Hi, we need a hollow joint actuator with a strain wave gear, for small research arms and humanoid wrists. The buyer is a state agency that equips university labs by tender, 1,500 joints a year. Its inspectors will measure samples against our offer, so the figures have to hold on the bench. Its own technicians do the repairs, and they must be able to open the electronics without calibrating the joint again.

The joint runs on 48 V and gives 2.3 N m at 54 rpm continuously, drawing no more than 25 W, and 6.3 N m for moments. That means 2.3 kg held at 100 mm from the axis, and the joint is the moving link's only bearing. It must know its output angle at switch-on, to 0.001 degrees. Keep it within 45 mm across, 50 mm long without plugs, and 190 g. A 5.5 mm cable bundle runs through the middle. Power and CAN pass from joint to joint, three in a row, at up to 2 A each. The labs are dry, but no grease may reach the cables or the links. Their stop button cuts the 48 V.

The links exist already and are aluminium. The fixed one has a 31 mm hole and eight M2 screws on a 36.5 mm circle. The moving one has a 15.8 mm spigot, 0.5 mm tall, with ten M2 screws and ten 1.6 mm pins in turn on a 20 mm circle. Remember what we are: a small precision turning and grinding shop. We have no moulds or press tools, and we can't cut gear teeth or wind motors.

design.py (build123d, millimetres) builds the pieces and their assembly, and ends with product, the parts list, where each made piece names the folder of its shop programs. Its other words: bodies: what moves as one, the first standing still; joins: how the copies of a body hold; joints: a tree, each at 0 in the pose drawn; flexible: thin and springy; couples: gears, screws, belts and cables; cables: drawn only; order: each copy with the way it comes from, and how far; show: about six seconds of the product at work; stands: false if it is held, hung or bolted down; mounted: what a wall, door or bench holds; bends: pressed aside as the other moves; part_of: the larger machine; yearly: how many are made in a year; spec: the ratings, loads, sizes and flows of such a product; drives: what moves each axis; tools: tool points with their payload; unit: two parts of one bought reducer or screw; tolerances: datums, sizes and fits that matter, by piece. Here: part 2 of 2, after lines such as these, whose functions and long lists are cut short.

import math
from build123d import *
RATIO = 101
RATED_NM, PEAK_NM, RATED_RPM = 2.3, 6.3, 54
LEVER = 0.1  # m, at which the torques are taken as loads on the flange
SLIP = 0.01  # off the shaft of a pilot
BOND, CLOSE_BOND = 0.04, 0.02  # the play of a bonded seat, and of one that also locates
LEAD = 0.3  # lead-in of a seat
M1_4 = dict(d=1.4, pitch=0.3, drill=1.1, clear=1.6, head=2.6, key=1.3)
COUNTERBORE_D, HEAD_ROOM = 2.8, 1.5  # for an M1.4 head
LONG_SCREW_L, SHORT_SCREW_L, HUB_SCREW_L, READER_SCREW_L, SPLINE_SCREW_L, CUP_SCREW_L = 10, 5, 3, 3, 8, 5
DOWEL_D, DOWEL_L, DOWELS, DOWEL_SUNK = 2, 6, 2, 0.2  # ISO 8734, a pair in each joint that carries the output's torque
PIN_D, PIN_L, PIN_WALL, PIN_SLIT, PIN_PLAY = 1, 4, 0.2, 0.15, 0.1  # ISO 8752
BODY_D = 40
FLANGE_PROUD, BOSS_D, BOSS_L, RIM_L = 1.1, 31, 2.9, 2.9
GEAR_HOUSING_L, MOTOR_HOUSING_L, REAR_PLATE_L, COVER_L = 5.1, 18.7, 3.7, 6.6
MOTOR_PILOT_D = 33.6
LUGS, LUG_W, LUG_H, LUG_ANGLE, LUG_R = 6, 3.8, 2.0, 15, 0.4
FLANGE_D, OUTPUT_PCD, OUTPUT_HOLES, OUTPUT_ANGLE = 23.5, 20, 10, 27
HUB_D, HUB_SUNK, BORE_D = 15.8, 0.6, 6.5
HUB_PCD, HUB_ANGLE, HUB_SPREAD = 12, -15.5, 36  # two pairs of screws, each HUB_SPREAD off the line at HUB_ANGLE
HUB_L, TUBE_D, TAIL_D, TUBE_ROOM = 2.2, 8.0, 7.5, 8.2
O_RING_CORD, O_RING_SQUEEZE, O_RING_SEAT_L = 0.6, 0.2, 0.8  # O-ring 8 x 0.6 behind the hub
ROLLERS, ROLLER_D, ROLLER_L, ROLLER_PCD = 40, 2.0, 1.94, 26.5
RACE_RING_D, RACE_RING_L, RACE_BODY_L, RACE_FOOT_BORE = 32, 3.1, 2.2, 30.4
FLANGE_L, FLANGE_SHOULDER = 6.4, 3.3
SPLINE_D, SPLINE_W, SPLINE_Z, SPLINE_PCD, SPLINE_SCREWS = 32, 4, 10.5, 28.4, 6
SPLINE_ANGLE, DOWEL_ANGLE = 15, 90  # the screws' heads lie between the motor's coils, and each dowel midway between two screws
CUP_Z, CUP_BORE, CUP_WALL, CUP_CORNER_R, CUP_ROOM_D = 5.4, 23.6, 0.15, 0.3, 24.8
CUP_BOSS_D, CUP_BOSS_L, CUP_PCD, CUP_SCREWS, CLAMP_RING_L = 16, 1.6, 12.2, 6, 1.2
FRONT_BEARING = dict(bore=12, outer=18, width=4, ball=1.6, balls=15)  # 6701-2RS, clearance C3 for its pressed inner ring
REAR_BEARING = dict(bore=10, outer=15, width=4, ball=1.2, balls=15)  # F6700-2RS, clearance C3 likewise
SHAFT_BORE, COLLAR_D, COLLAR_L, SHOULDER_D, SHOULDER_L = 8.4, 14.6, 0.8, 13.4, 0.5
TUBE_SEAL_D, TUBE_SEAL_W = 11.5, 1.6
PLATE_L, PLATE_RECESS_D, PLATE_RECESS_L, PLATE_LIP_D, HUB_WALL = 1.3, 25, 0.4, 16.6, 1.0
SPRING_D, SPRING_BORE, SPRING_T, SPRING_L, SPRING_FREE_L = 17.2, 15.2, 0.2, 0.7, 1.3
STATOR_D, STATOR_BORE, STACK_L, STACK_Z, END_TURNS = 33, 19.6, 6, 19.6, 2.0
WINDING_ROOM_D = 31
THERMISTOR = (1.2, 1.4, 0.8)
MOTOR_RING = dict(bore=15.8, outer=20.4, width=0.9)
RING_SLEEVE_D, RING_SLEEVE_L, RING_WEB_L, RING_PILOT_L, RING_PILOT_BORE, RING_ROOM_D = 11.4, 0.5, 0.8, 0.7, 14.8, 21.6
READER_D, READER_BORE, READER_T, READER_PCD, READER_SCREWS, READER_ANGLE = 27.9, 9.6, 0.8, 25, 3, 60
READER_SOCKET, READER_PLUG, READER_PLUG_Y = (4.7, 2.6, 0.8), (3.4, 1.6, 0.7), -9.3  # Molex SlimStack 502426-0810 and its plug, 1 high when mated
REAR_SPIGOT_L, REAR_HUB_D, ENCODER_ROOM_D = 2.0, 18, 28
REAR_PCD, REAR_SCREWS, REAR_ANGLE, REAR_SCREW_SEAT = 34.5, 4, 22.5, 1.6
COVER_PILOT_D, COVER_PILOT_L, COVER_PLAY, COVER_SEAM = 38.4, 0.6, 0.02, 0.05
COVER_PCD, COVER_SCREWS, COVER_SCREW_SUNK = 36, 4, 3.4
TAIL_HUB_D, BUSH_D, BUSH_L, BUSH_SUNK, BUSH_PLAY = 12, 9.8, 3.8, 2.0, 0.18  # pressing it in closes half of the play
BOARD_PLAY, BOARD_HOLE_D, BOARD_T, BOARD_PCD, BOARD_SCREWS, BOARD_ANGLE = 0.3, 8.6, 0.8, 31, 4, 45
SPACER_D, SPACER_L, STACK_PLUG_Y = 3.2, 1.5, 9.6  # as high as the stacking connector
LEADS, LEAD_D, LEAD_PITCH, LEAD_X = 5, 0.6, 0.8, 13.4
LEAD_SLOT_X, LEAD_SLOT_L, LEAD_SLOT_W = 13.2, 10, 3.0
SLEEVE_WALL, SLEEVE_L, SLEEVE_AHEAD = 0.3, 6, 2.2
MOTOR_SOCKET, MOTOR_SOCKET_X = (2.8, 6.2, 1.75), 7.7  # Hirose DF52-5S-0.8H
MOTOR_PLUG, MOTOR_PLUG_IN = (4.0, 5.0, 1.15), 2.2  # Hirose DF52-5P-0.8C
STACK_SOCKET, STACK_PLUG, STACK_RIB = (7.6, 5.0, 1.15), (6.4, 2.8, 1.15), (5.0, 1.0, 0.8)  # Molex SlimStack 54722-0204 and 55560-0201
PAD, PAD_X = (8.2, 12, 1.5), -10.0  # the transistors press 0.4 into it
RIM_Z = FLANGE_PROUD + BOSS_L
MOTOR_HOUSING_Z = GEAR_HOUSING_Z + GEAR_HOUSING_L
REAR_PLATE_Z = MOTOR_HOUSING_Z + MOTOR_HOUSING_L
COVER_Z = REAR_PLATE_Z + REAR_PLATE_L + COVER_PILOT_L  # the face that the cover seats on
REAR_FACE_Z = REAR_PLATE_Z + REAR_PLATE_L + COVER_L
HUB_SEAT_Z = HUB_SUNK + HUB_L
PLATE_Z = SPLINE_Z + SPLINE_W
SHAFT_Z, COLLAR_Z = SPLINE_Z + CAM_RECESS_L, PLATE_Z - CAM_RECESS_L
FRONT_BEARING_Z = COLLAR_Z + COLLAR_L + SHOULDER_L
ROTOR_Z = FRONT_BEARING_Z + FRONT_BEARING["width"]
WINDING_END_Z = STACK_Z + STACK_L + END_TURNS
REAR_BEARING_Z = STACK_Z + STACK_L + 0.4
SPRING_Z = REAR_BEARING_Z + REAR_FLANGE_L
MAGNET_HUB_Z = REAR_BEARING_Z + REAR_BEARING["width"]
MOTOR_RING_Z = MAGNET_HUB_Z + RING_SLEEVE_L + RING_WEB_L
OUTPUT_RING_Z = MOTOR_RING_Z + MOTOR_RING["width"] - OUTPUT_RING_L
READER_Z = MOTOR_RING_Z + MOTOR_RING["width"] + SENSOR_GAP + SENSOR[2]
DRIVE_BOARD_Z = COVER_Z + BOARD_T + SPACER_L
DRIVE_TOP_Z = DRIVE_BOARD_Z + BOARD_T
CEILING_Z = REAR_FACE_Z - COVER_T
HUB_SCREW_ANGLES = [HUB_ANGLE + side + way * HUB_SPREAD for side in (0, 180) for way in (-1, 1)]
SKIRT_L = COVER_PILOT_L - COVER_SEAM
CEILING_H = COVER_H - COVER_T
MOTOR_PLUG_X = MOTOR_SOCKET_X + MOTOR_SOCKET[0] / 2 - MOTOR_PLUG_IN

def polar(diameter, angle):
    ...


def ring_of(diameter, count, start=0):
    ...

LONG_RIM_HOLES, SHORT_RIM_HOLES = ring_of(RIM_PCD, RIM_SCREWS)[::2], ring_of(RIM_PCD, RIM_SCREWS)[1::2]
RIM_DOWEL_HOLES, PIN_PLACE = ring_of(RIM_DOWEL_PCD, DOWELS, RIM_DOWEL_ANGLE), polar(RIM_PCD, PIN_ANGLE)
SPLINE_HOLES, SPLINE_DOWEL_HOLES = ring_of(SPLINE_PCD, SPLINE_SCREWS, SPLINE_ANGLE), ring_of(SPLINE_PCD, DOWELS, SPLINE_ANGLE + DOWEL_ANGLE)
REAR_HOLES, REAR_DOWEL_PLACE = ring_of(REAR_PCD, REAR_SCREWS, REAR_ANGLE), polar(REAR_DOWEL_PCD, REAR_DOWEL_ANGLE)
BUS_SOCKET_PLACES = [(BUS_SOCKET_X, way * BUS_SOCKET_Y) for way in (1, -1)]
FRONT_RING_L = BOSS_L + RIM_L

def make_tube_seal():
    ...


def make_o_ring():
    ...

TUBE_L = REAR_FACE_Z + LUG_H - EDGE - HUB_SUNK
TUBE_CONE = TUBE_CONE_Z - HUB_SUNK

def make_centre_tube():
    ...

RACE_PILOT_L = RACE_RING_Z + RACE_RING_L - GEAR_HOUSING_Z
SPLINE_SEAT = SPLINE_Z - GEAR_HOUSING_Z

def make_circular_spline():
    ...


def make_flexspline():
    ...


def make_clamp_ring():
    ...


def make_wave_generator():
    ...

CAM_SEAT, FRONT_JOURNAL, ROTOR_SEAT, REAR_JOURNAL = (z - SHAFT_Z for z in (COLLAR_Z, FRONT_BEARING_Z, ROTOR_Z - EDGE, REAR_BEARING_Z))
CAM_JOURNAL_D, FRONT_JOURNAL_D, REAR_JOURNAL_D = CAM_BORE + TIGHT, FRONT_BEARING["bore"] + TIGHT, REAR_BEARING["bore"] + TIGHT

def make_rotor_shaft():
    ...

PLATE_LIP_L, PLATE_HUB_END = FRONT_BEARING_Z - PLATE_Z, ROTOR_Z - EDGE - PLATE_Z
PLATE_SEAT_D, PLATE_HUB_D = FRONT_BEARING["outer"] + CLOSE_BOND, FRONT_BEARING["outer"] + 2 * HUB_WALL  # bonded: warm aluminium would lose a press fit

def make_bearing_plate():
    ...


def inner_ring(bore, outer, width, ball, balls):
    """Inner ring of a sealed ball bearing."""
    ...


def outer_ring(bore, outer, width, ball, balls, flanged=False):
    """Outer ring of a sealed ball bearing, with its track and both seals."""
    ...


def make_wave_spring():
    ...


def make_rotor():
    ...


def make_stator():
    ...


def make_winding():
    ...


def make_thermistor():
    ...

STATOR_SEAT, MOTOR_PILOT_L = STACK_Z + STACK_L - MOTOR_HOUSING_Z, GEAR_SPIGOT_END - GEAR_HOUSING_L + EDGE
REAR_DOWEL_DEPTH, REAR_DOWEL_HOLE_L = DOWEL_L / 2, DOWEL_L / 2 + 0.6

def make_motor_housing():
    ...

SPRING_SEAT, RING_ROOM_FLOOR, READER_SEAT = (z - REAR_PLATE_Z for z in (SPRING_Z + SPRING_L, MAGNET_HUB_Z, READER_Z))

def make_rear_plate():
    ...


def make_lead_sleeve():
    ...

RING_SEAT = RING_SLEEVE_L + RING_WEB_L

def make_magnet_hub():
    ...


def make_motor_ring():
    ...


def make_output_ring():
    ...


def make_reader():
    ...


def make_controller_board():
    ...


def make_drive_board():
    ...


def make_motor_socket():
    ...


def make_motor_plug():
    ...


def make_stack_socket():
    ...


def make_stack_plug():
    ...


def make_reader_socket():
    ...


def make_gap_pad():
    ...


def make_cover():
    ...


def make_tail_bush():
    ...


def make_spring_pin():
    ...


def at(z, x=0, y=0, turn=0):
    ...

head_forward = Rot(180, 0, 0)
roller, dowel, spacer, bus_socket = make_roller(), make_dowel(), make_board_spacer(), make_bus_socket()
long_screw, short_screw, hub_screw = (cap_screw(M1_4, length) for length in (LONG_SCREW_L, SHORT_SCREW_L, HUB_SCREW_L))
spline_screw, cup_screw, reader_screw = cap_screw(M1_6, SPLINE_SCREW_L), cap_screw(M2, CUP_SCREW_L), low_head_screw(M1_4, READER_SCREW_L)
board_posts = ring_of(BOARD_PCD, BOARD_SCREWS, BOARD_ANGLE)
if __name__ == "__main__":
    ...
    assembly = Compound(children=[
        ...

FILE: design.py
        *[at(HUB_SEAT_Z + DOWEL_SUNK, *p) * dowel for p in ring_of(CUP_PCD, DOWELS, HUB_ANGLE + DOWEL_ANGLE)],  # Cup dowel
        *[at(PLATE_Z - DOWEL_SUNK - DOWEL_L, *p) * dowel for p in SPLINE_DOWEL_HOLES],  # Spline dowel
        at(CUP_Z, turn=HUB_ANGLE) * make_flexspline(),  # Flexspline-1
        at(CUP_Z + CUP_BOSS_L, turn=HUB_ANGLE) * make_clamp_ring(),  # Clamp ring-1
        *[at(CUP_Z + CUP_BOSS_L + CLAMP_RING_L, *p) * cup_screw for p in ring_of(CUP_PCD, CUP_SCREWS, HUB_ANGLE)],  # Cup screw with thread lock
        at(SPLINE_Z) * make_circular_spline(),  # Circular spline-1
        at(SHAFT_Z) * make_rotor_shaft(),  # Rotor shaft-1
        at(SPLINE_Z, turn=HUB_ANGLE) * make_wave_generator(),  # Wave generator-1
        at(SHAFT_Z + TUBE_SEAL_W) * head_forward * make_tube_seal(),  # Tube seal-1
        at(PLATE_Z) * make_bearing_plate(),  # Bearing plate-1
        at(FRONT_BEARING_Z) * outer_ring(**FRONT_BEARING),  # Front bearing outer ring-1
        at(FRONT_BEARING_Z) * inner_ring(**FRONT_BEARING),  # Front bearing inner ring-1
        at(ROTOR_Z) * make_rotor(),  # Motor rotor-1
        at(REAR_BEARING_Z) * outer_ring(**REAR_BEARING, flanged=True),  # Rear bearing outer ring-1
        at(REAR_BEARING_Z) * inner_ring(**REAR_BEARING),  # Rear bearing inner ring-1
        *[at(PLATE_Z + PLATE_L, *p) * spline_screw for p in SPLINE_HOLES],  # Spline screw with thread lock
        at(MOTOR_HOUSING_Z - PIN_L / 2, *PIN_PLACE) * make_spring_pin(),  # Clocking pin-1
        at(MOTOR_HOUSING_Z) * make_motor_housing(),  # Motor housing-1
        at(STACK_Z) * make_stator(),  # Motor stator-1
        at(STACK_Z) * make_winding(),  # Motor winding-1
        at(WINDING_END_Z, LEAD_X, LEAD_PITCH / 2) * make_thermistor(),  # Winding thermistor-1
        *[at(RIM_Z + HEAD_ROOM, *p) * head_forward * long_screw for p in LONG_RIM_HOLES],  # Rim screw with thread lock
        at(SPRING_Z) * make_wave_spring(),  # Wave spring-1
        at(REAR_PLATE_Z - REAR_DOWEL_DEPTH, *REAR_DOWEL_PLACE) * dowel,  # Rear dowel-1
        at(REAR_PLATE_Z) * make_rear_plate(),  # Rear plate-1
        *[at(REAR_PLATE_Z + REAR_SCREW_SEAT, *p) * short_screw for p in REAR_HOLES],  # Rear plate screw with thread lock
        at(REAR_PLATE_Z - SLEEVE_AHEAD, LEAD_SLOT_X) * make_lead_sleeve(),  # Lead sleeve-1
        at(MAGNET_HUB_Z) * make_magnet_hub(),  # Magnet hub-1
        at(MOTOR_RING_Z) * make_motor_ring(),  # Motor code ring-1
        at(HUB_SEAT_Z + O_RING_SEAT_L / 2) * make_o_ring(),  # Hub O-ring-1
        at(HUB_SUNK) * make_centre_tube(),  # Centre tube-1
        *[at(HUB_SUNK + M1_4["d"], *polar(HUB_PCD, angle)) * head_forward * hub_screw for angle in HUB_SCREW_ANGLES],  # Hub screw with thread lock
        at(OUTPUT_RING_Z) * make_output_ring(),  # Output code ring-1
        at(READER_Z) * make_reader(),  # Encoder reader-1
        *[at(READER_Z + READER_T, *p) * reader_screw for p in ring_of(READER_PCD, READER_SCREWS, READER_ANGLE)],  # Reader screw with thread lock
        at(COVER_Z) * make_controller_board(),  # Controller board-1
        at(COVER_Z - READER_SOCKET[2], 0, READER_PLUG_Y) * make_reader_socket(),  # Reader socket-1
        at(COVER_Z + BOARD_T, 0, STACK_PLUG_Y) * make_stack_socket(),  # Stacking socket-1
        *[at(COVER_Z + BOARD_T, *p) * spacer for p in board_posts],  # Board spacer
        at(DRIVE_BOARD_Z) * make_drive_board(),  # Drive board-1
        at(DRIVE_BOARD_Z - STACK_PLUG[2], 0, STACK_PLUG_Y) * make_stack_plug(),  # Stacking plug-1
        *[at(DRIVE_TOP_Z, *p) * bus_socket for p in BUS_SOCKET_PLACES],  # Bus socket
        at(DRIVE_TOP_Z, MOTOR_SOCKET_X) * make_motor_socket(),  # Motor socket-1
        at(DRIVE_TOP_Z + LEAD, MOTOR_PLUG_X) * make_motor_plug(),  # Motor plug-1
        *[at(DRIVE_TOP_Z, *p) * short_screw for p in board_posts],  # Board screw with thread lock
        at(COVER_Z) * make_cover(),  # Cover-1
        at(CEILING_Z + BUSH_SUNK - BUSH_L) * make_tail_bush(),  # Tail bush-1
        at(CEILING_Z - PAD[2], PAD_X) * make_gap_pad(),  # Thermal pad-1
        *[at(REAR_FACE_Z - COVER_SCREW_SUNK, *p) * long_screw for p in ring_of(COVER_PCD, COVER_SCREWS)],  # Cover screw with thread lock
    ])


# ---- Product
AXIS_AT, FRONT, REAR = [0, 0, BODY_D / 2], [0, -1, 0], [0, 1, 0]
# Gear set (rated at 70% of a full-length cup of its size), motor, encoder, rollers, lip seals and wave spring are made to order by their suppliers
REDUCER = "strain wave reducer, short cup component set, hollow, 101 to 1, 2.8 N m, pitch circle 24.2"
MOTOR = "frameless torque motor 33 x 6, bore 11, 48 V, 0.05 N m, 150 rpm/V, 12 slots, 14 poles"
ENCODER = "dual absolute magnetic encoder 28, two code rings and one reader, 19 bit, SPI, 3.3 V"
DOWEL = {"bought": "hardened dowel pin 2 m6 x 6, steel, ISO 8734", "material": "hardened steel, 60 HRC", "finish": "ground steel", "grams": 0.15}
STEEL, ALLOY, SATIN = "#a2a3a8 steel", "#a2a3a8 aluminium", "aluminium"


def world(x, y, z):
    return [x, z, BODY_D / 2 - y]


def copies(piece, count):
    return [f"{piece}-{k + 1}" for k in range(count)]


def put(names, way, travel=25):
    return {"put": names if isinstance(names, list) else [names], "from": way, "travel": travel}


def small_screw(length, kind="DIN912 M1.4x{} socket cap screw 12.9", head_grams=0.05):
    return {"bought": kind.format(length), "material": "alloy steel", "finish": "steel", "grams": round(head_grams + 0.01 * length, 2),
            "threads": [{"male": True, "d": M1_4["d"], "pitch": M1_4["pitch"], "from": [0, 0, 0], "to": [0, 0, -length]}]}


def fit(d, z, size, position=None, ra=0.8):
    return {"at": [d / 2, 0, z], "size": size, "ra": ra} | ({"position": position} if position else {})


def level(d, z):
    return {"at": [d / 2, 0, z], "place": 0.02}


def dowel_holes(places, z, size="H7"):
    return [{"at": [x, y, z], "size": size, "position": 0.02} for x, y in places]


def drawing(datums, *features):
    """The datums are the seating face and the pilot, as (diameter, z)."""
    return {"general": "ISO 2768-fH", "datums": [[d / 2, 0, z] for d, z in datums], "features": list(features)}


def motor_lead(k, finish):
    y, top, bend = (k - (LEADS - 1) / 2) * LEAD_PITCH, DRIVE_TOP_Z + LEAD + MOTOR_PLUG[2] / 2, LEAD_X - MOTOR_PLUG_X - MOTOR_PLUG[0]
    start = WINDING_END_Z + THERMISTOR[2] * finish.startswith("white")
    return {"d": LEAD_D, "finish": finish, "through": [["housing", world(LEAD_X, y, start), REAR], ["housing", world(LEAD_X, y, top - bend), REAR],
                                                       ["housing", world(LEAD_X - bend, y, top), [-1, 0, 0]]]}


product = {
    "name": "Strain wave robot joint actuator",
    "yearly": 1500,
    "pieces": {
        "Front ring": {"folder": "front_ring", "material": "bearing steel 100Cr6", "finish": STEEL},
        "Output flange": {"folder": "output_flange", "material": "bearing steel 100Cr6", "finish": STEEL},
        "Bearing race ring": {"folder": "race_ring", "material": "bearing steel 100Cr6", "finish": "ground steel"},
        "Gear housing": {"folder": "gear_housing", "material": "aluminium 7075-T6", "finish": ALLOY},
        "Clamp ring": {"folder": "clamp_ring", "material": "stainless spring steel 301", "finish": "stainless steel"},
        "Rotor shaft": {"folder": "rotor_shaft", "material": "alloy steel 42CrMo4", "finish": "ground steel"},
        "Bearing plate": {"folder": "bearing_plate", "material": "aluminium 7075-T6", "finish": SATIN},
        "Motor housing": {"folder": "motor_housing", "material": "aluminium 6061-T6", "finish": ALLOY},
        "Rear plate": {"folder": "rear_plate", "material": "aluminium 6061-T6", "finish": ALLOY},
        "Magnet hub": {"folder": "magnet_hub", "material": "aluminium 6061-T6", "finish": SATIN},
        "Centre tube": {"folder": "centre_tube", "material": "aluminium 7075-T6", "finish": ALLOY},
        "Controller board": {"folder": "controller_board", "material": "FR4", "finish": "green"},
        "Drive board": {"folder": "drive_board", "material": "FR4", "finish": "green"},
        "Board spacer": {"folder": "board_spacer", "material": "brass C360", "finish": "brass"},
        "Cover": {"folder": "cover", "material": "aluminium 6061-T6", "finish": ALLOY},
        "Tail bush": {"folder": "tail_bush", "material": "acetal (POM)", "finish": "black plastic"},
        "Crossed bearing roller": {"bought": "cylindrical bearing roller 2 x 1.94, grade G2, sorted for preload", "material": "bearing steel", "finish": "chrome", "grams": 0.048},
        "Output seal": {"bought": "rotary shaft seal 23.5 x 27 x 1.4, nbr", "material": "rubber NBR", "finish": "black rubber", "grams": 0.2},
        "Tube seal": {"bought": "rotary shaft seal 8 x 11.5 x 1.6, nbr", "material": "rubber NBR", "finish": "black rubber", "grams": 0.1},
        "Hub O-ring": {"bought": "ORING 8x0.6", "material": "rubber NBR"},
        "Circular spline": {"bought": REDUCER, "material": "ductile iron", "finish": "grey steel", "grams": 8.8},
        "Flexspline": {"bought": REDUCER, "material": "alloy steel", "finish": "bright steel", "grams": 2.7, "flexible": True},
        "Wave generator": {"bought": REDUCER, "material": "bearing steel", "finish": "bright steel", "grams": 6.0},
        "Front bearing outer ring": {"bought": "ball bearing 6701-2RS 12 x 18 x 4, clearance C3", "material": "bearing steel", "finish": "bright steel", "grams": 1.6},
        "Front bearing inner ring": {"bought": "ball bearing 6701-2RS 12 x 18 x 4, clearance C3", "material": "bearing steel", "finish": "bright steel", "grams": 1.4},
        "Rear bearing outer ring": {"bought": "flanged ball bearing F6700-2RS 10 x 15 x 4, clearance C3", "material": "bearing steel", "finish": "bright steel", "grams": 1.2},
        "Rear bearing inner ring": {"bought": "flanged ball bearing F6700-2RS 10 x 15 x 4, clearance C3", "material": "bearing steel", "finish": "bright steel", "grams": 0.9},
        "Wave spring": {"bought": f"wave spring washer {SPRING_D} x {SPRING_BORE} x {SPRING_T}, free height {SPRING_FREE_L}, 9 N", "material": "spring steel", "finish": "bright steel", "grams": 0.08, "flexible": True},
        "Motor stator": {"bought": MOTOR, "material": "laminated silicon steel", "finish": "grey steel", "grams": 14.9},
        "Motor winding": {"bought": MOTOR, "material": "copper, varnished", "finish": "copper", "grams": 11.3},
        "Motor rotor": {"bought": MOTOR, "material": "steel ring with neodymium magnets", "finish": "nickel", "grams": 8.4},
        "Winding thermistor": {"bought": "NTC thermistor 10 k, epoxy bead", "material": "epoxy", "finish": "black plastic", "grams": 0.01},
        "Motor code ring": {"bought": ENCODER, "material": "magnetic rubber on a steel ring", "finish": "dark grey plastic", "grams": 0.7},
        "Output code ring": {"bought": ENCODER, "material": "magnetic rubber on a steel hub", "finish": "dark grey plastic", "grams": 0.5},
        "Encoder reader": {"bought": ENCODER, "material": "FR4", "finish": "#1c1c1e plastic", "grams": 0.9},
        "Reader socket": {"bought": "Molex SlimStack connector, 8 ways, 1 high, socket 502426-0810", "material": "LCP", "finish": "black plastic", "grams": 0.02},
        "Bus socket": {"bought": "Samtec Micro Mate socket T1M-10-F-S-V, 10 ways, 250 V, 2 A a way", "material": "LCP", "finish": "#e8e2d0 plastic", "grams": 0.2},
        "Motor socket": {"bought": "Hirose DF52 connector, 5 ways, 100 V 2 A, socket DF52-5S-0.8H", "material": "LCP", "finish": "black plastic", "grams": 0.06},
        "Motor plug": {"bought": "Hirose DF52 connector, 5 ways, 100 V 2 A, plug DF52-5P-0.8C", "material": "PBT", "finish": "white plastic", "grams": 0.05},
        "Stacking socket": {"bought": "Molex SlimStack connector, 20 ways, 1.5 high, socket 54722-0204", "material": "LCP", "finish": "black plastic", "grams": 0.06},
        "Stacking plug": {"bought": "Molex SlimStack connector, 20 ways, 1.5 high, plug 55560-0201", "material": "LCP", "finish": "black plastic", "grams": 0.03},
        "Lead sleeve": {"bought": "silicone insulating sleeve 7 x 0.3, cut 6 long", "material": "silicone", "finish": "black rubber", "grams": 0.04},
        "Thermal pad": {"bought": "thermal gap pad 12 x 8.2 x 1.5, soft, 3 W/mK, self-adhesive", "material": "silicone", "finish": "#7fa6d6 rubber", "grams": 0.4},
        "Cup dowel": DOWEL,
        "Spline dowel": DOWEL,
        "Rim dowel": DOWEL,
        "Rear dowel": DOWEL,
        "Clocking pin": {"bought": f"slotted spring pin ISO 8752 {PIN_D} x {PIN_L}", "material": "spring steel", "finish": "blackened steel", "grams": 0.02},
        "Cup screw with thread lock": {"bought": f"ISO4762 M2x{CUP_SCREW_L}"},  # class 12.9, 0.54 N m, on degreased faces
        "Spline screw with thread lock": {"bought": f"ISO4762 M1.6x{SPLINE_SCREW_L}"},  # class 12.9, 0.2 N m, on degreased faces
        "Bearing screw with thread lock": small_screw(SHORT_SCREW_L),
        "Rim screw with thread lock": small_screw(LONG_SCREW_L),
        "Rear plate screw with thread lock": small_screw(SHORT_SCREW_L),
        "Cover screw with thread lock": small_screw(LONG_SCREW_L),
        "Hub screw with thread lock": small_screw(HUB_SCREW_L),
        "Board screw with thread lock": small_screw(SHORT_SCREW_L),
        "Reader screw with thread lock": small_screw(READER_SCREW_L, "low pan head screw M1.4x{}, cross recess, JCIS 10-70 type 2", 0.02),
    },
    "bodies": {
        "housing": ["Front ring-1"],
        "output": ["Output flange-1", "Flexspline-1", "Clamp ring-1", "Centre tube-1", "Hub O-ring-1", "Output code ring-1", *copies("Cup dowel", DOWELS),
                   *copies("Cup screw with thread lock", CUP_SCREWS), *copies("Hub screw with thread lock", len(HUB_SCREW_ANGLES)),
                   *copies("Crossed bearing roller", ROLLERS)],
        "rotor": ["Rotor shaft-1", "Tube seal-1", "Motor rotor-1", "Front bearing inner ring-1", "Rear bearing inner ring-1", "Magnet hub-1", "Motor code ring-1",
                  "Wave generator-1"],
    },
    # Liquid sealant on both faces of the gear housing keeps the grease in; neither is drawn
    "joins": [
        ["Output seal-1", "Front ring-1", "press"], ["Tube seal-1", "Rotor shaft-1", "press"],
        ["Wave generator-1", "Rotor shaft-1", "press"],  # pressed on with retaining compound
        # Each of these dowels is driven into one piece, m6 in H7, and set in retaining compound in the other, so that no play is left
        *[join for pin in copies("Cup dowel", DOWELS) for join in ([pin, "Flexspline-1", "press"], [pin, "Output flange-1", "glue"])],
        *[join for pin in copies("Spline dowel", DOWELS) for join in ([pin, "Gear housing-1", "press"], [pin, "Circular spline-1", "glue"])],
        *[join for pin in copies("Rim dowel", DOWELS) for join in ([pin, "Gear housing-1", "press"], [pin, "Front ring-1", "glue"])],
        ["Clocking pin-1", "Gear housing-1", "press"], ["Rear dowel-1", "Motor housing-1", "press"],
        ["Front bearing outer ring-1", "Bearing plate-1", "glue"], ["Front bearing inner ring-1", "Rotor shaft-1", "press"], ["Rear bearing inner ring-1", "Rotor shaft-1", "press"],
        ["Motor rotor-1", "Rotor shaft-1", "glue"], ["Motor stator-1", "Motor housing-1", "glue"], ["Winding thermistor-1", "Motor winding-1", "glue"],
        # Hub and output ring take a removable compound: the hub has puller threads, and pushing the tube out strips the ring, which is set on a gauge from the reader's seat
        ["Magnet hub-1", "Rotor shaft-1", "glue"], ["Motor code ring-1", "Magnet hub-1", "glue"], ["Output code ring-1", "Centre tube-1", "glue"],
        ["Bus socket-1", "Drive board-1", "solder"], ["Bus socket-2", "Drive board-1", "solder"], ["Motor socket-1", "Drive board-1", "solder"],
        ["Motor plug-1", "Motor socket-1", "press"],  # a friction lock that a finger undoes
        ["Stacking socket-1", "Controller board-1", "solder"], ["Reader socket-1", "Controller board-1", "solder"], ["Stacking plug-1", "Drive board-1", "solder"],
        ["Tail bush-1", "Cover-1", "press"], ["Thermal pad-1", "Cover-1", "glue"],
        ["Lead sleeve-1", "Rear plate-1", "glue"],  # with silicone adhesive
    ],
    "joints": [
        {"name": "output", "type": "hinge", "on": "housing", "moves": "output", "at": AXIS_AT, "axis": FRONT},
        {"name": "rotor", "type": "hinge", "on": "housing", "moves": "rotor", "at": world(0, 0, STACK_Z), "axis": FRONT},
    ],
    "couples": [{"follows": "rotor", "drive": "output", "ratio": -RATIO, "between": ["Wave generator-1", "Flexspline-1"], "unit": True}],
    "bends": [["Flexspline-1", "Wave generator-1"]],
    # The rated torque is for a joint bolted to an aluminium link, which takes its heat; the two thermistors lower it otherwise. The peak is momentary
    "drives": [{"joint": "output", "by": ["Motor stator-1", "Motor rotor-1"], "rated": RATED_NM, "peak": PEAK_NM, "speed": 6 * RATED_RPM, "brake": False}],
    "tools": [{"on": "Output flange-1", "at": AXIS_AT, "payload_kg": round(RATED_NM / LEVER / 9.81, 1)}],
    # Rails: 48 V, 0.5 A rated and 2 A peak, from the robot's fused supply through either bus socket (four ways a pole, 8 A, with CAN);
    #   the other socket leads on to at most two more joints, 1.5 A rated and 6 A peak in all;
    #   10 V, 0.1 A, for the gates, and from that 3.3 V, 0.15 A, for the logic, from the drive board's two step-down converters.
    # Motor: three half bridges with a shunt each on the drive board, through the red, yellow and blue leads and the motor plug (0.7 A rated, 1.7 A peak).
    # Winding thermistor: the two white leads in the same plug, to the controller's analogue input.
    # Encoder: its reader plugs into the controller board, for 3.3 V and the SPI bus. The stacking connector joins controller and drive board.
    # There is no brake and no fan. The robot's stop button cuts the 48 V. If a falling load then drives the rail over 54 V,
    #   the controller, which lives on that rail and measures it, shorts the phases, and the winding takes the energy.
    "cables": [motor_lead(k, finish) for k, finish in enumerate(["red plastic", "yellow plastic", "white plastic", "white plastic", "blue plastic"])],
    "order": [
        {"put": ["Gear housing-1"]},
        put(copies("Rim dowel", DOWELS), FRONT),
        put([*copies("Spline dowel", DOWELS), "Clocking pin-1"], REAR),
        put("Bearing race ring-1", FRONT),
        put("Output flange-1", FRONT),  # on a mandrel; race ring and flange then make a trough that the rollers lie in
        *[put(name, [x, -1, -y], 6) for name, (x, y) in zip(copies("Crossed bearing roller", ROLLERS), ring_of(2, ROLLERS))],
        {"group": "front ring", "steps": [{"put": ["Front ring-1"]}, put("Output seal-1", REAR)]},
        put("@front ring", FRONT),
        put(copies("Bearing screw with thread lock", len(SHORT_RIM_HOLES)), FRONT),  # the bearing is now a unit, and its preload is checked by its drag
        {"group": "cup", "steps": [{"put": ["Flexspline-1"]}, put(copies("Cup dowel", DOWELS), FRONT)]},
        put("@cup", REAR),
        put("Clamp ring-1", REAR),
        put(copies("Cup screw with thread lock", CUP_SCREWS), REAR),
        put("Circular spline-1", REAR),
        {"group": "rotor", "steps": [
            {"put": ["Rotor shaft-1"]}, put("Tube seal-1", FRONT), put("Wave generator-1", FRONT),
            {"group": "front bearing", "steps": [{"put": ["Bearing plate-1"]}, put(["Front bearing outer ring-1", "Front bearing inner ring-1"], REAR)]},
            put("@front bearing", REAR), put("Motor rotor-1", REAR), put(["Rear bearing outer ring-1", "Rear bearing inner ring-1"], REAR)]},
        put("@rotor", REAR),
        put(copies("Spline screw with thread lock", SPLINE_SCREWS), REAR, 30),
        {"group": "stator", "steps": [{"put": ["Motor housing-1"]}, put("Rear dowel-1", REAR), put(["Motor stator-1", "Motor winding-1"], FRONT), put("Winding thermistor-1", REAR)]},
        put("@stator", REAR),
        put(copies("Rim screw with thread lock", len(LONG_RIM_HOLES)), FRONT),
        put("Wave spring-1", REAR),
        put("Rear plate-1", REAR),
        put(copies("Rear plate screw with thread lock", REAR_SCREWS), REAR),
        put("Lead sleeve-1", REAR),
        put("Magnet hub-1", REAR),
        put("Motor code ring-1", REAR),
        put("Hub O-ring-1", FRONT),
        put("Centre tube-1", FRONT, 50),
        put(copies("Hub screw with thread lock", len(HUB_SCREW_ANGLES)), FRONT),
        put("Output code ring-1", REAR),
        put("Encoder reader-1", REAR),
        put(copies("Reader screw with thread lock", READER_SCREWS), REAR),
        {"group": "controller", "steps": [{"put": ["Controller board-1"]}, put("Stacking socket-1", REAR), put("Reader socket-1", FRONT)]},
        put("@controller", REAR),
        put(copies("Board spacer", BOARD_SCREWS), REAR),
        {"group": "drive", "steps": [{"put": ["Drive board-1"]}, put([*copies("Bus socket", 2), "Motor socket-1"], REAR), put("Stacking plug-1", FRONT)]},
        put("@drive", REAR),
        put(copies("Board screw with thread lock", BOARD_SCREWS), REAR),
        put("Motor plug-1", [1, 0, 0], 3),
        {"group": "cover", "steps": [{"put": ["Cover-1"]}, put("Tail bush-1", FRONT), put("Thermal pad-1", FRONT)]},
        put("@cover", REAR),
        put(copies("Cover screw with thread lock", COVER_SCREWS), REAR),
    ],
    "show": [{"move": {"output": 180}, "seconds": 1.8}, {"move": {"output": -90}, "seconds": 2.2}, {"move": {"output": 360}, "seconds": 2.4}],
    # Seats that are held within 0.01 of each other are cut in one holding.
    # The raceways are ground round and true to their pilots within 0.003, Ra 0.2; sorted rollers and the race ring's foot then set the preload
    "tolerances": {
        "Front ring": drawing([(RACE_RING_D + 2, FRONT_RING_L), (RACE_RING_D, FRONT_RING_L - 1)],
                              fit(RACE_RING_D, FRONT_RING_L - 1, "H6"), fit(BOSS_D, BOSS_L / 2, "h7", 0.03), *dowel_holes(RIM_DOWEL_HOLES, FRONT_RING_L - 1, "H10")),
        "Output flange": drawing([(CUP_BOSS_D - 0.6, CUP_Z), (CUP_BOSS_D, CUP_Z + 0.5)],
                                 fit(CUP_BOSS_D, CUP_Z + 0.5, "H6", ra=0.4), fit(FLANGE_D, FLANGE_SHOULDER - 1, "h7", 0.01, 0.4), fit(HUB_D, HUB_SEAT_Z - 1, "H7", 0.02),
                                 level(HUB_D - 0.6, HUB_SEAT_Z), *dowel_holes(ring_of(CUP_PCD, DOWELS, HUB_ANGLE + DOWEL_ANGLE), CUP_Z - 1, "H10")),
        "Bearing race ring": drawing([(RACE_FOOT_BORE + 0.6, RACE_RING_L), (RACE_RING_D - SLIP, RACE_RING_L / 2)], fit(RACE_RING_D - SLIP, RACE_RING_L / 2, "js5", ra=0.4)),
        "Gear housing": drawing([(RACE_RING_D + 2, 0), (RACE_RING_D, RACE_PILOT_L / 2)],
                                fit(RACE_RING_D, RACE_PILOT_L / 2, "H6"), fit(SPLINE_D, SPLINE_SEAT + 1, "H6", 0.01), fit(MOTOR_PILOT_D - SLIP, GEAR_HOUSING_L + 1, "js6", 0.01),
                                level(RACE_FOOT_BORE + 0.6, RACE_PILOT_L), level(SPLINE_D - 1, SPLINE_SEAT), level(BODY_D - 1, GEAR_HOUSING_L),
                                *dowel_holes(RIM_DOWEL_HOLES + SPLINE_DOWEL_HOLES, RACE_PILOT_L + 1)),
        "Rotor shaft": drawing([(FRONT_JOURNAL_D + 0.6, FRONT_JOURNAL), (FRONT_JOURNAL_D, FRONT_JOURNAL + 1)],
                               fit(FRONT_JOURNAL_D, FRONT_JOURNAL + 1, "h5", ra=0.4), fit(CAM_JOURNAL_D, CAM_SEAT - 1, "h5", 0.006, 0.4), fit(REAR_JOURNAL_D, REAR_JOURNAL + 1, "h5", 0.006, 0.4),
                               level(COLLAR_D - 0.6, CAM_SEAT), level(REAR_JOURNAL_D + 0.4, REAR_JOURNAL)),
        "Bearing plate": drawing([(SPLINE_D - 1, 0), (SPLINE_D - SLIP, PLATE_L / 2)],
                                 fit(SPLINE_D - SLIP, PLATE_L / 2, "js6"), fit(PLATE_SEAT_D, PLATE_LIP_L + 1, "JS6", 0.01), level(PLATE_LIP_D + 0.6, PLATE_LIP_L)),
        "Motor housing": drawing([(BODY_D - 1, 0), (MOTOR_PILOT_D, MOTOR_PILOT_L / 2)],
                                 fit(MOTOR_PILOT_D, MOTOR_PILOT_L / 2, "H6"), fit(STATOR_D, STATOR_SEAT - 1, "H7", 0.02, 1.6), fit(WINDING_ROOM_D, MOTOR_HOUSING_L - 1, "H6", 0.01),
                                 level(BODY_D - 1, MOTOR_HOUSING_L), *dowel_holes([REAR_DOWEL_PLACE], MOTOR_HOUSING_L - 1)),
        "Rear plate": drawing([(BODY_D - 1, 0), (WINDING_ROOM_D - SLIP, -REAR_SPIGOT_L / 2)],
                              fit(WINDING_ROOM_D - SLIP, -REAR_SPIGOT_L / 2, "js6"), fit(REAR_BEARING["outer"], SPRING_SEAT + 1, "H6", 0.01), fit(COVER_PILOT_D - COVER_PLAY, REAR_PLATE_L + 0.2, "h7", 0.02),
                              level(REAR_HUB_D - 1.5, SPRING_SEAT), level(RING_ROOM_D + 1, READER_SEAT), *dowel_holes([REAR_DOWEL_PLACE], 1)),
        "Magnet hub": drawing([(RING_SLEEVE_D - 0.4, 0), (REAR_BEARING["bore"] + BOND, RING_SEAT / 2)],
                              fit(REAR_BEARING["bore"] + BOND, RING_SEAT / 2, "JS7"), fit(MOTOR_RING["bore"] - BOND, RING_SEAT + 0.3, "js7", 0.02), level(MOTOR_RING["outer"] - 2, RING_SEAT)),
        "Centre tube": drawing([(HUB_D - 1, HUB_L), (HUB_D - SLIP, HUB_L / 2)],
                               fit(HUB_D - SLIP, HUB_L / 2, "h6"), fit(TUBE_D, TUBE_CONE / 2, "h8", 0.03, 0.4), fit(TAIL_D, TUBE_L - 4, "h8", 0.03)),
        "Cover": drawing([(COVER_PILOT_D - 0.6, 0), (COVER_PILOT_D, -SKIRT_L / 2)], fit(COVER_PILOT_D, -SKIRT_L / 2, "H7"), fit(BUSH_D, CEILING_H + 1, "H8", 0.03, 1.6)),
    },
    "stands": False,
    "mounted": ["Front ring-1"],
    "part_of": "robot arm",
    "spec": {"size": [BODY_D, REAR_FACE_Z + LUG_H, BODY_D], "grams": 170, "volts": 48, "watts": 25,
             "loads": [{"joint": "output", "newton_metres": PEAK_NM}, {"on": "Output flange-1", "newtons": round(PEAK_NM / LEVER), "way": [0, 0, -1], "at": AXIS_AT}]},
}
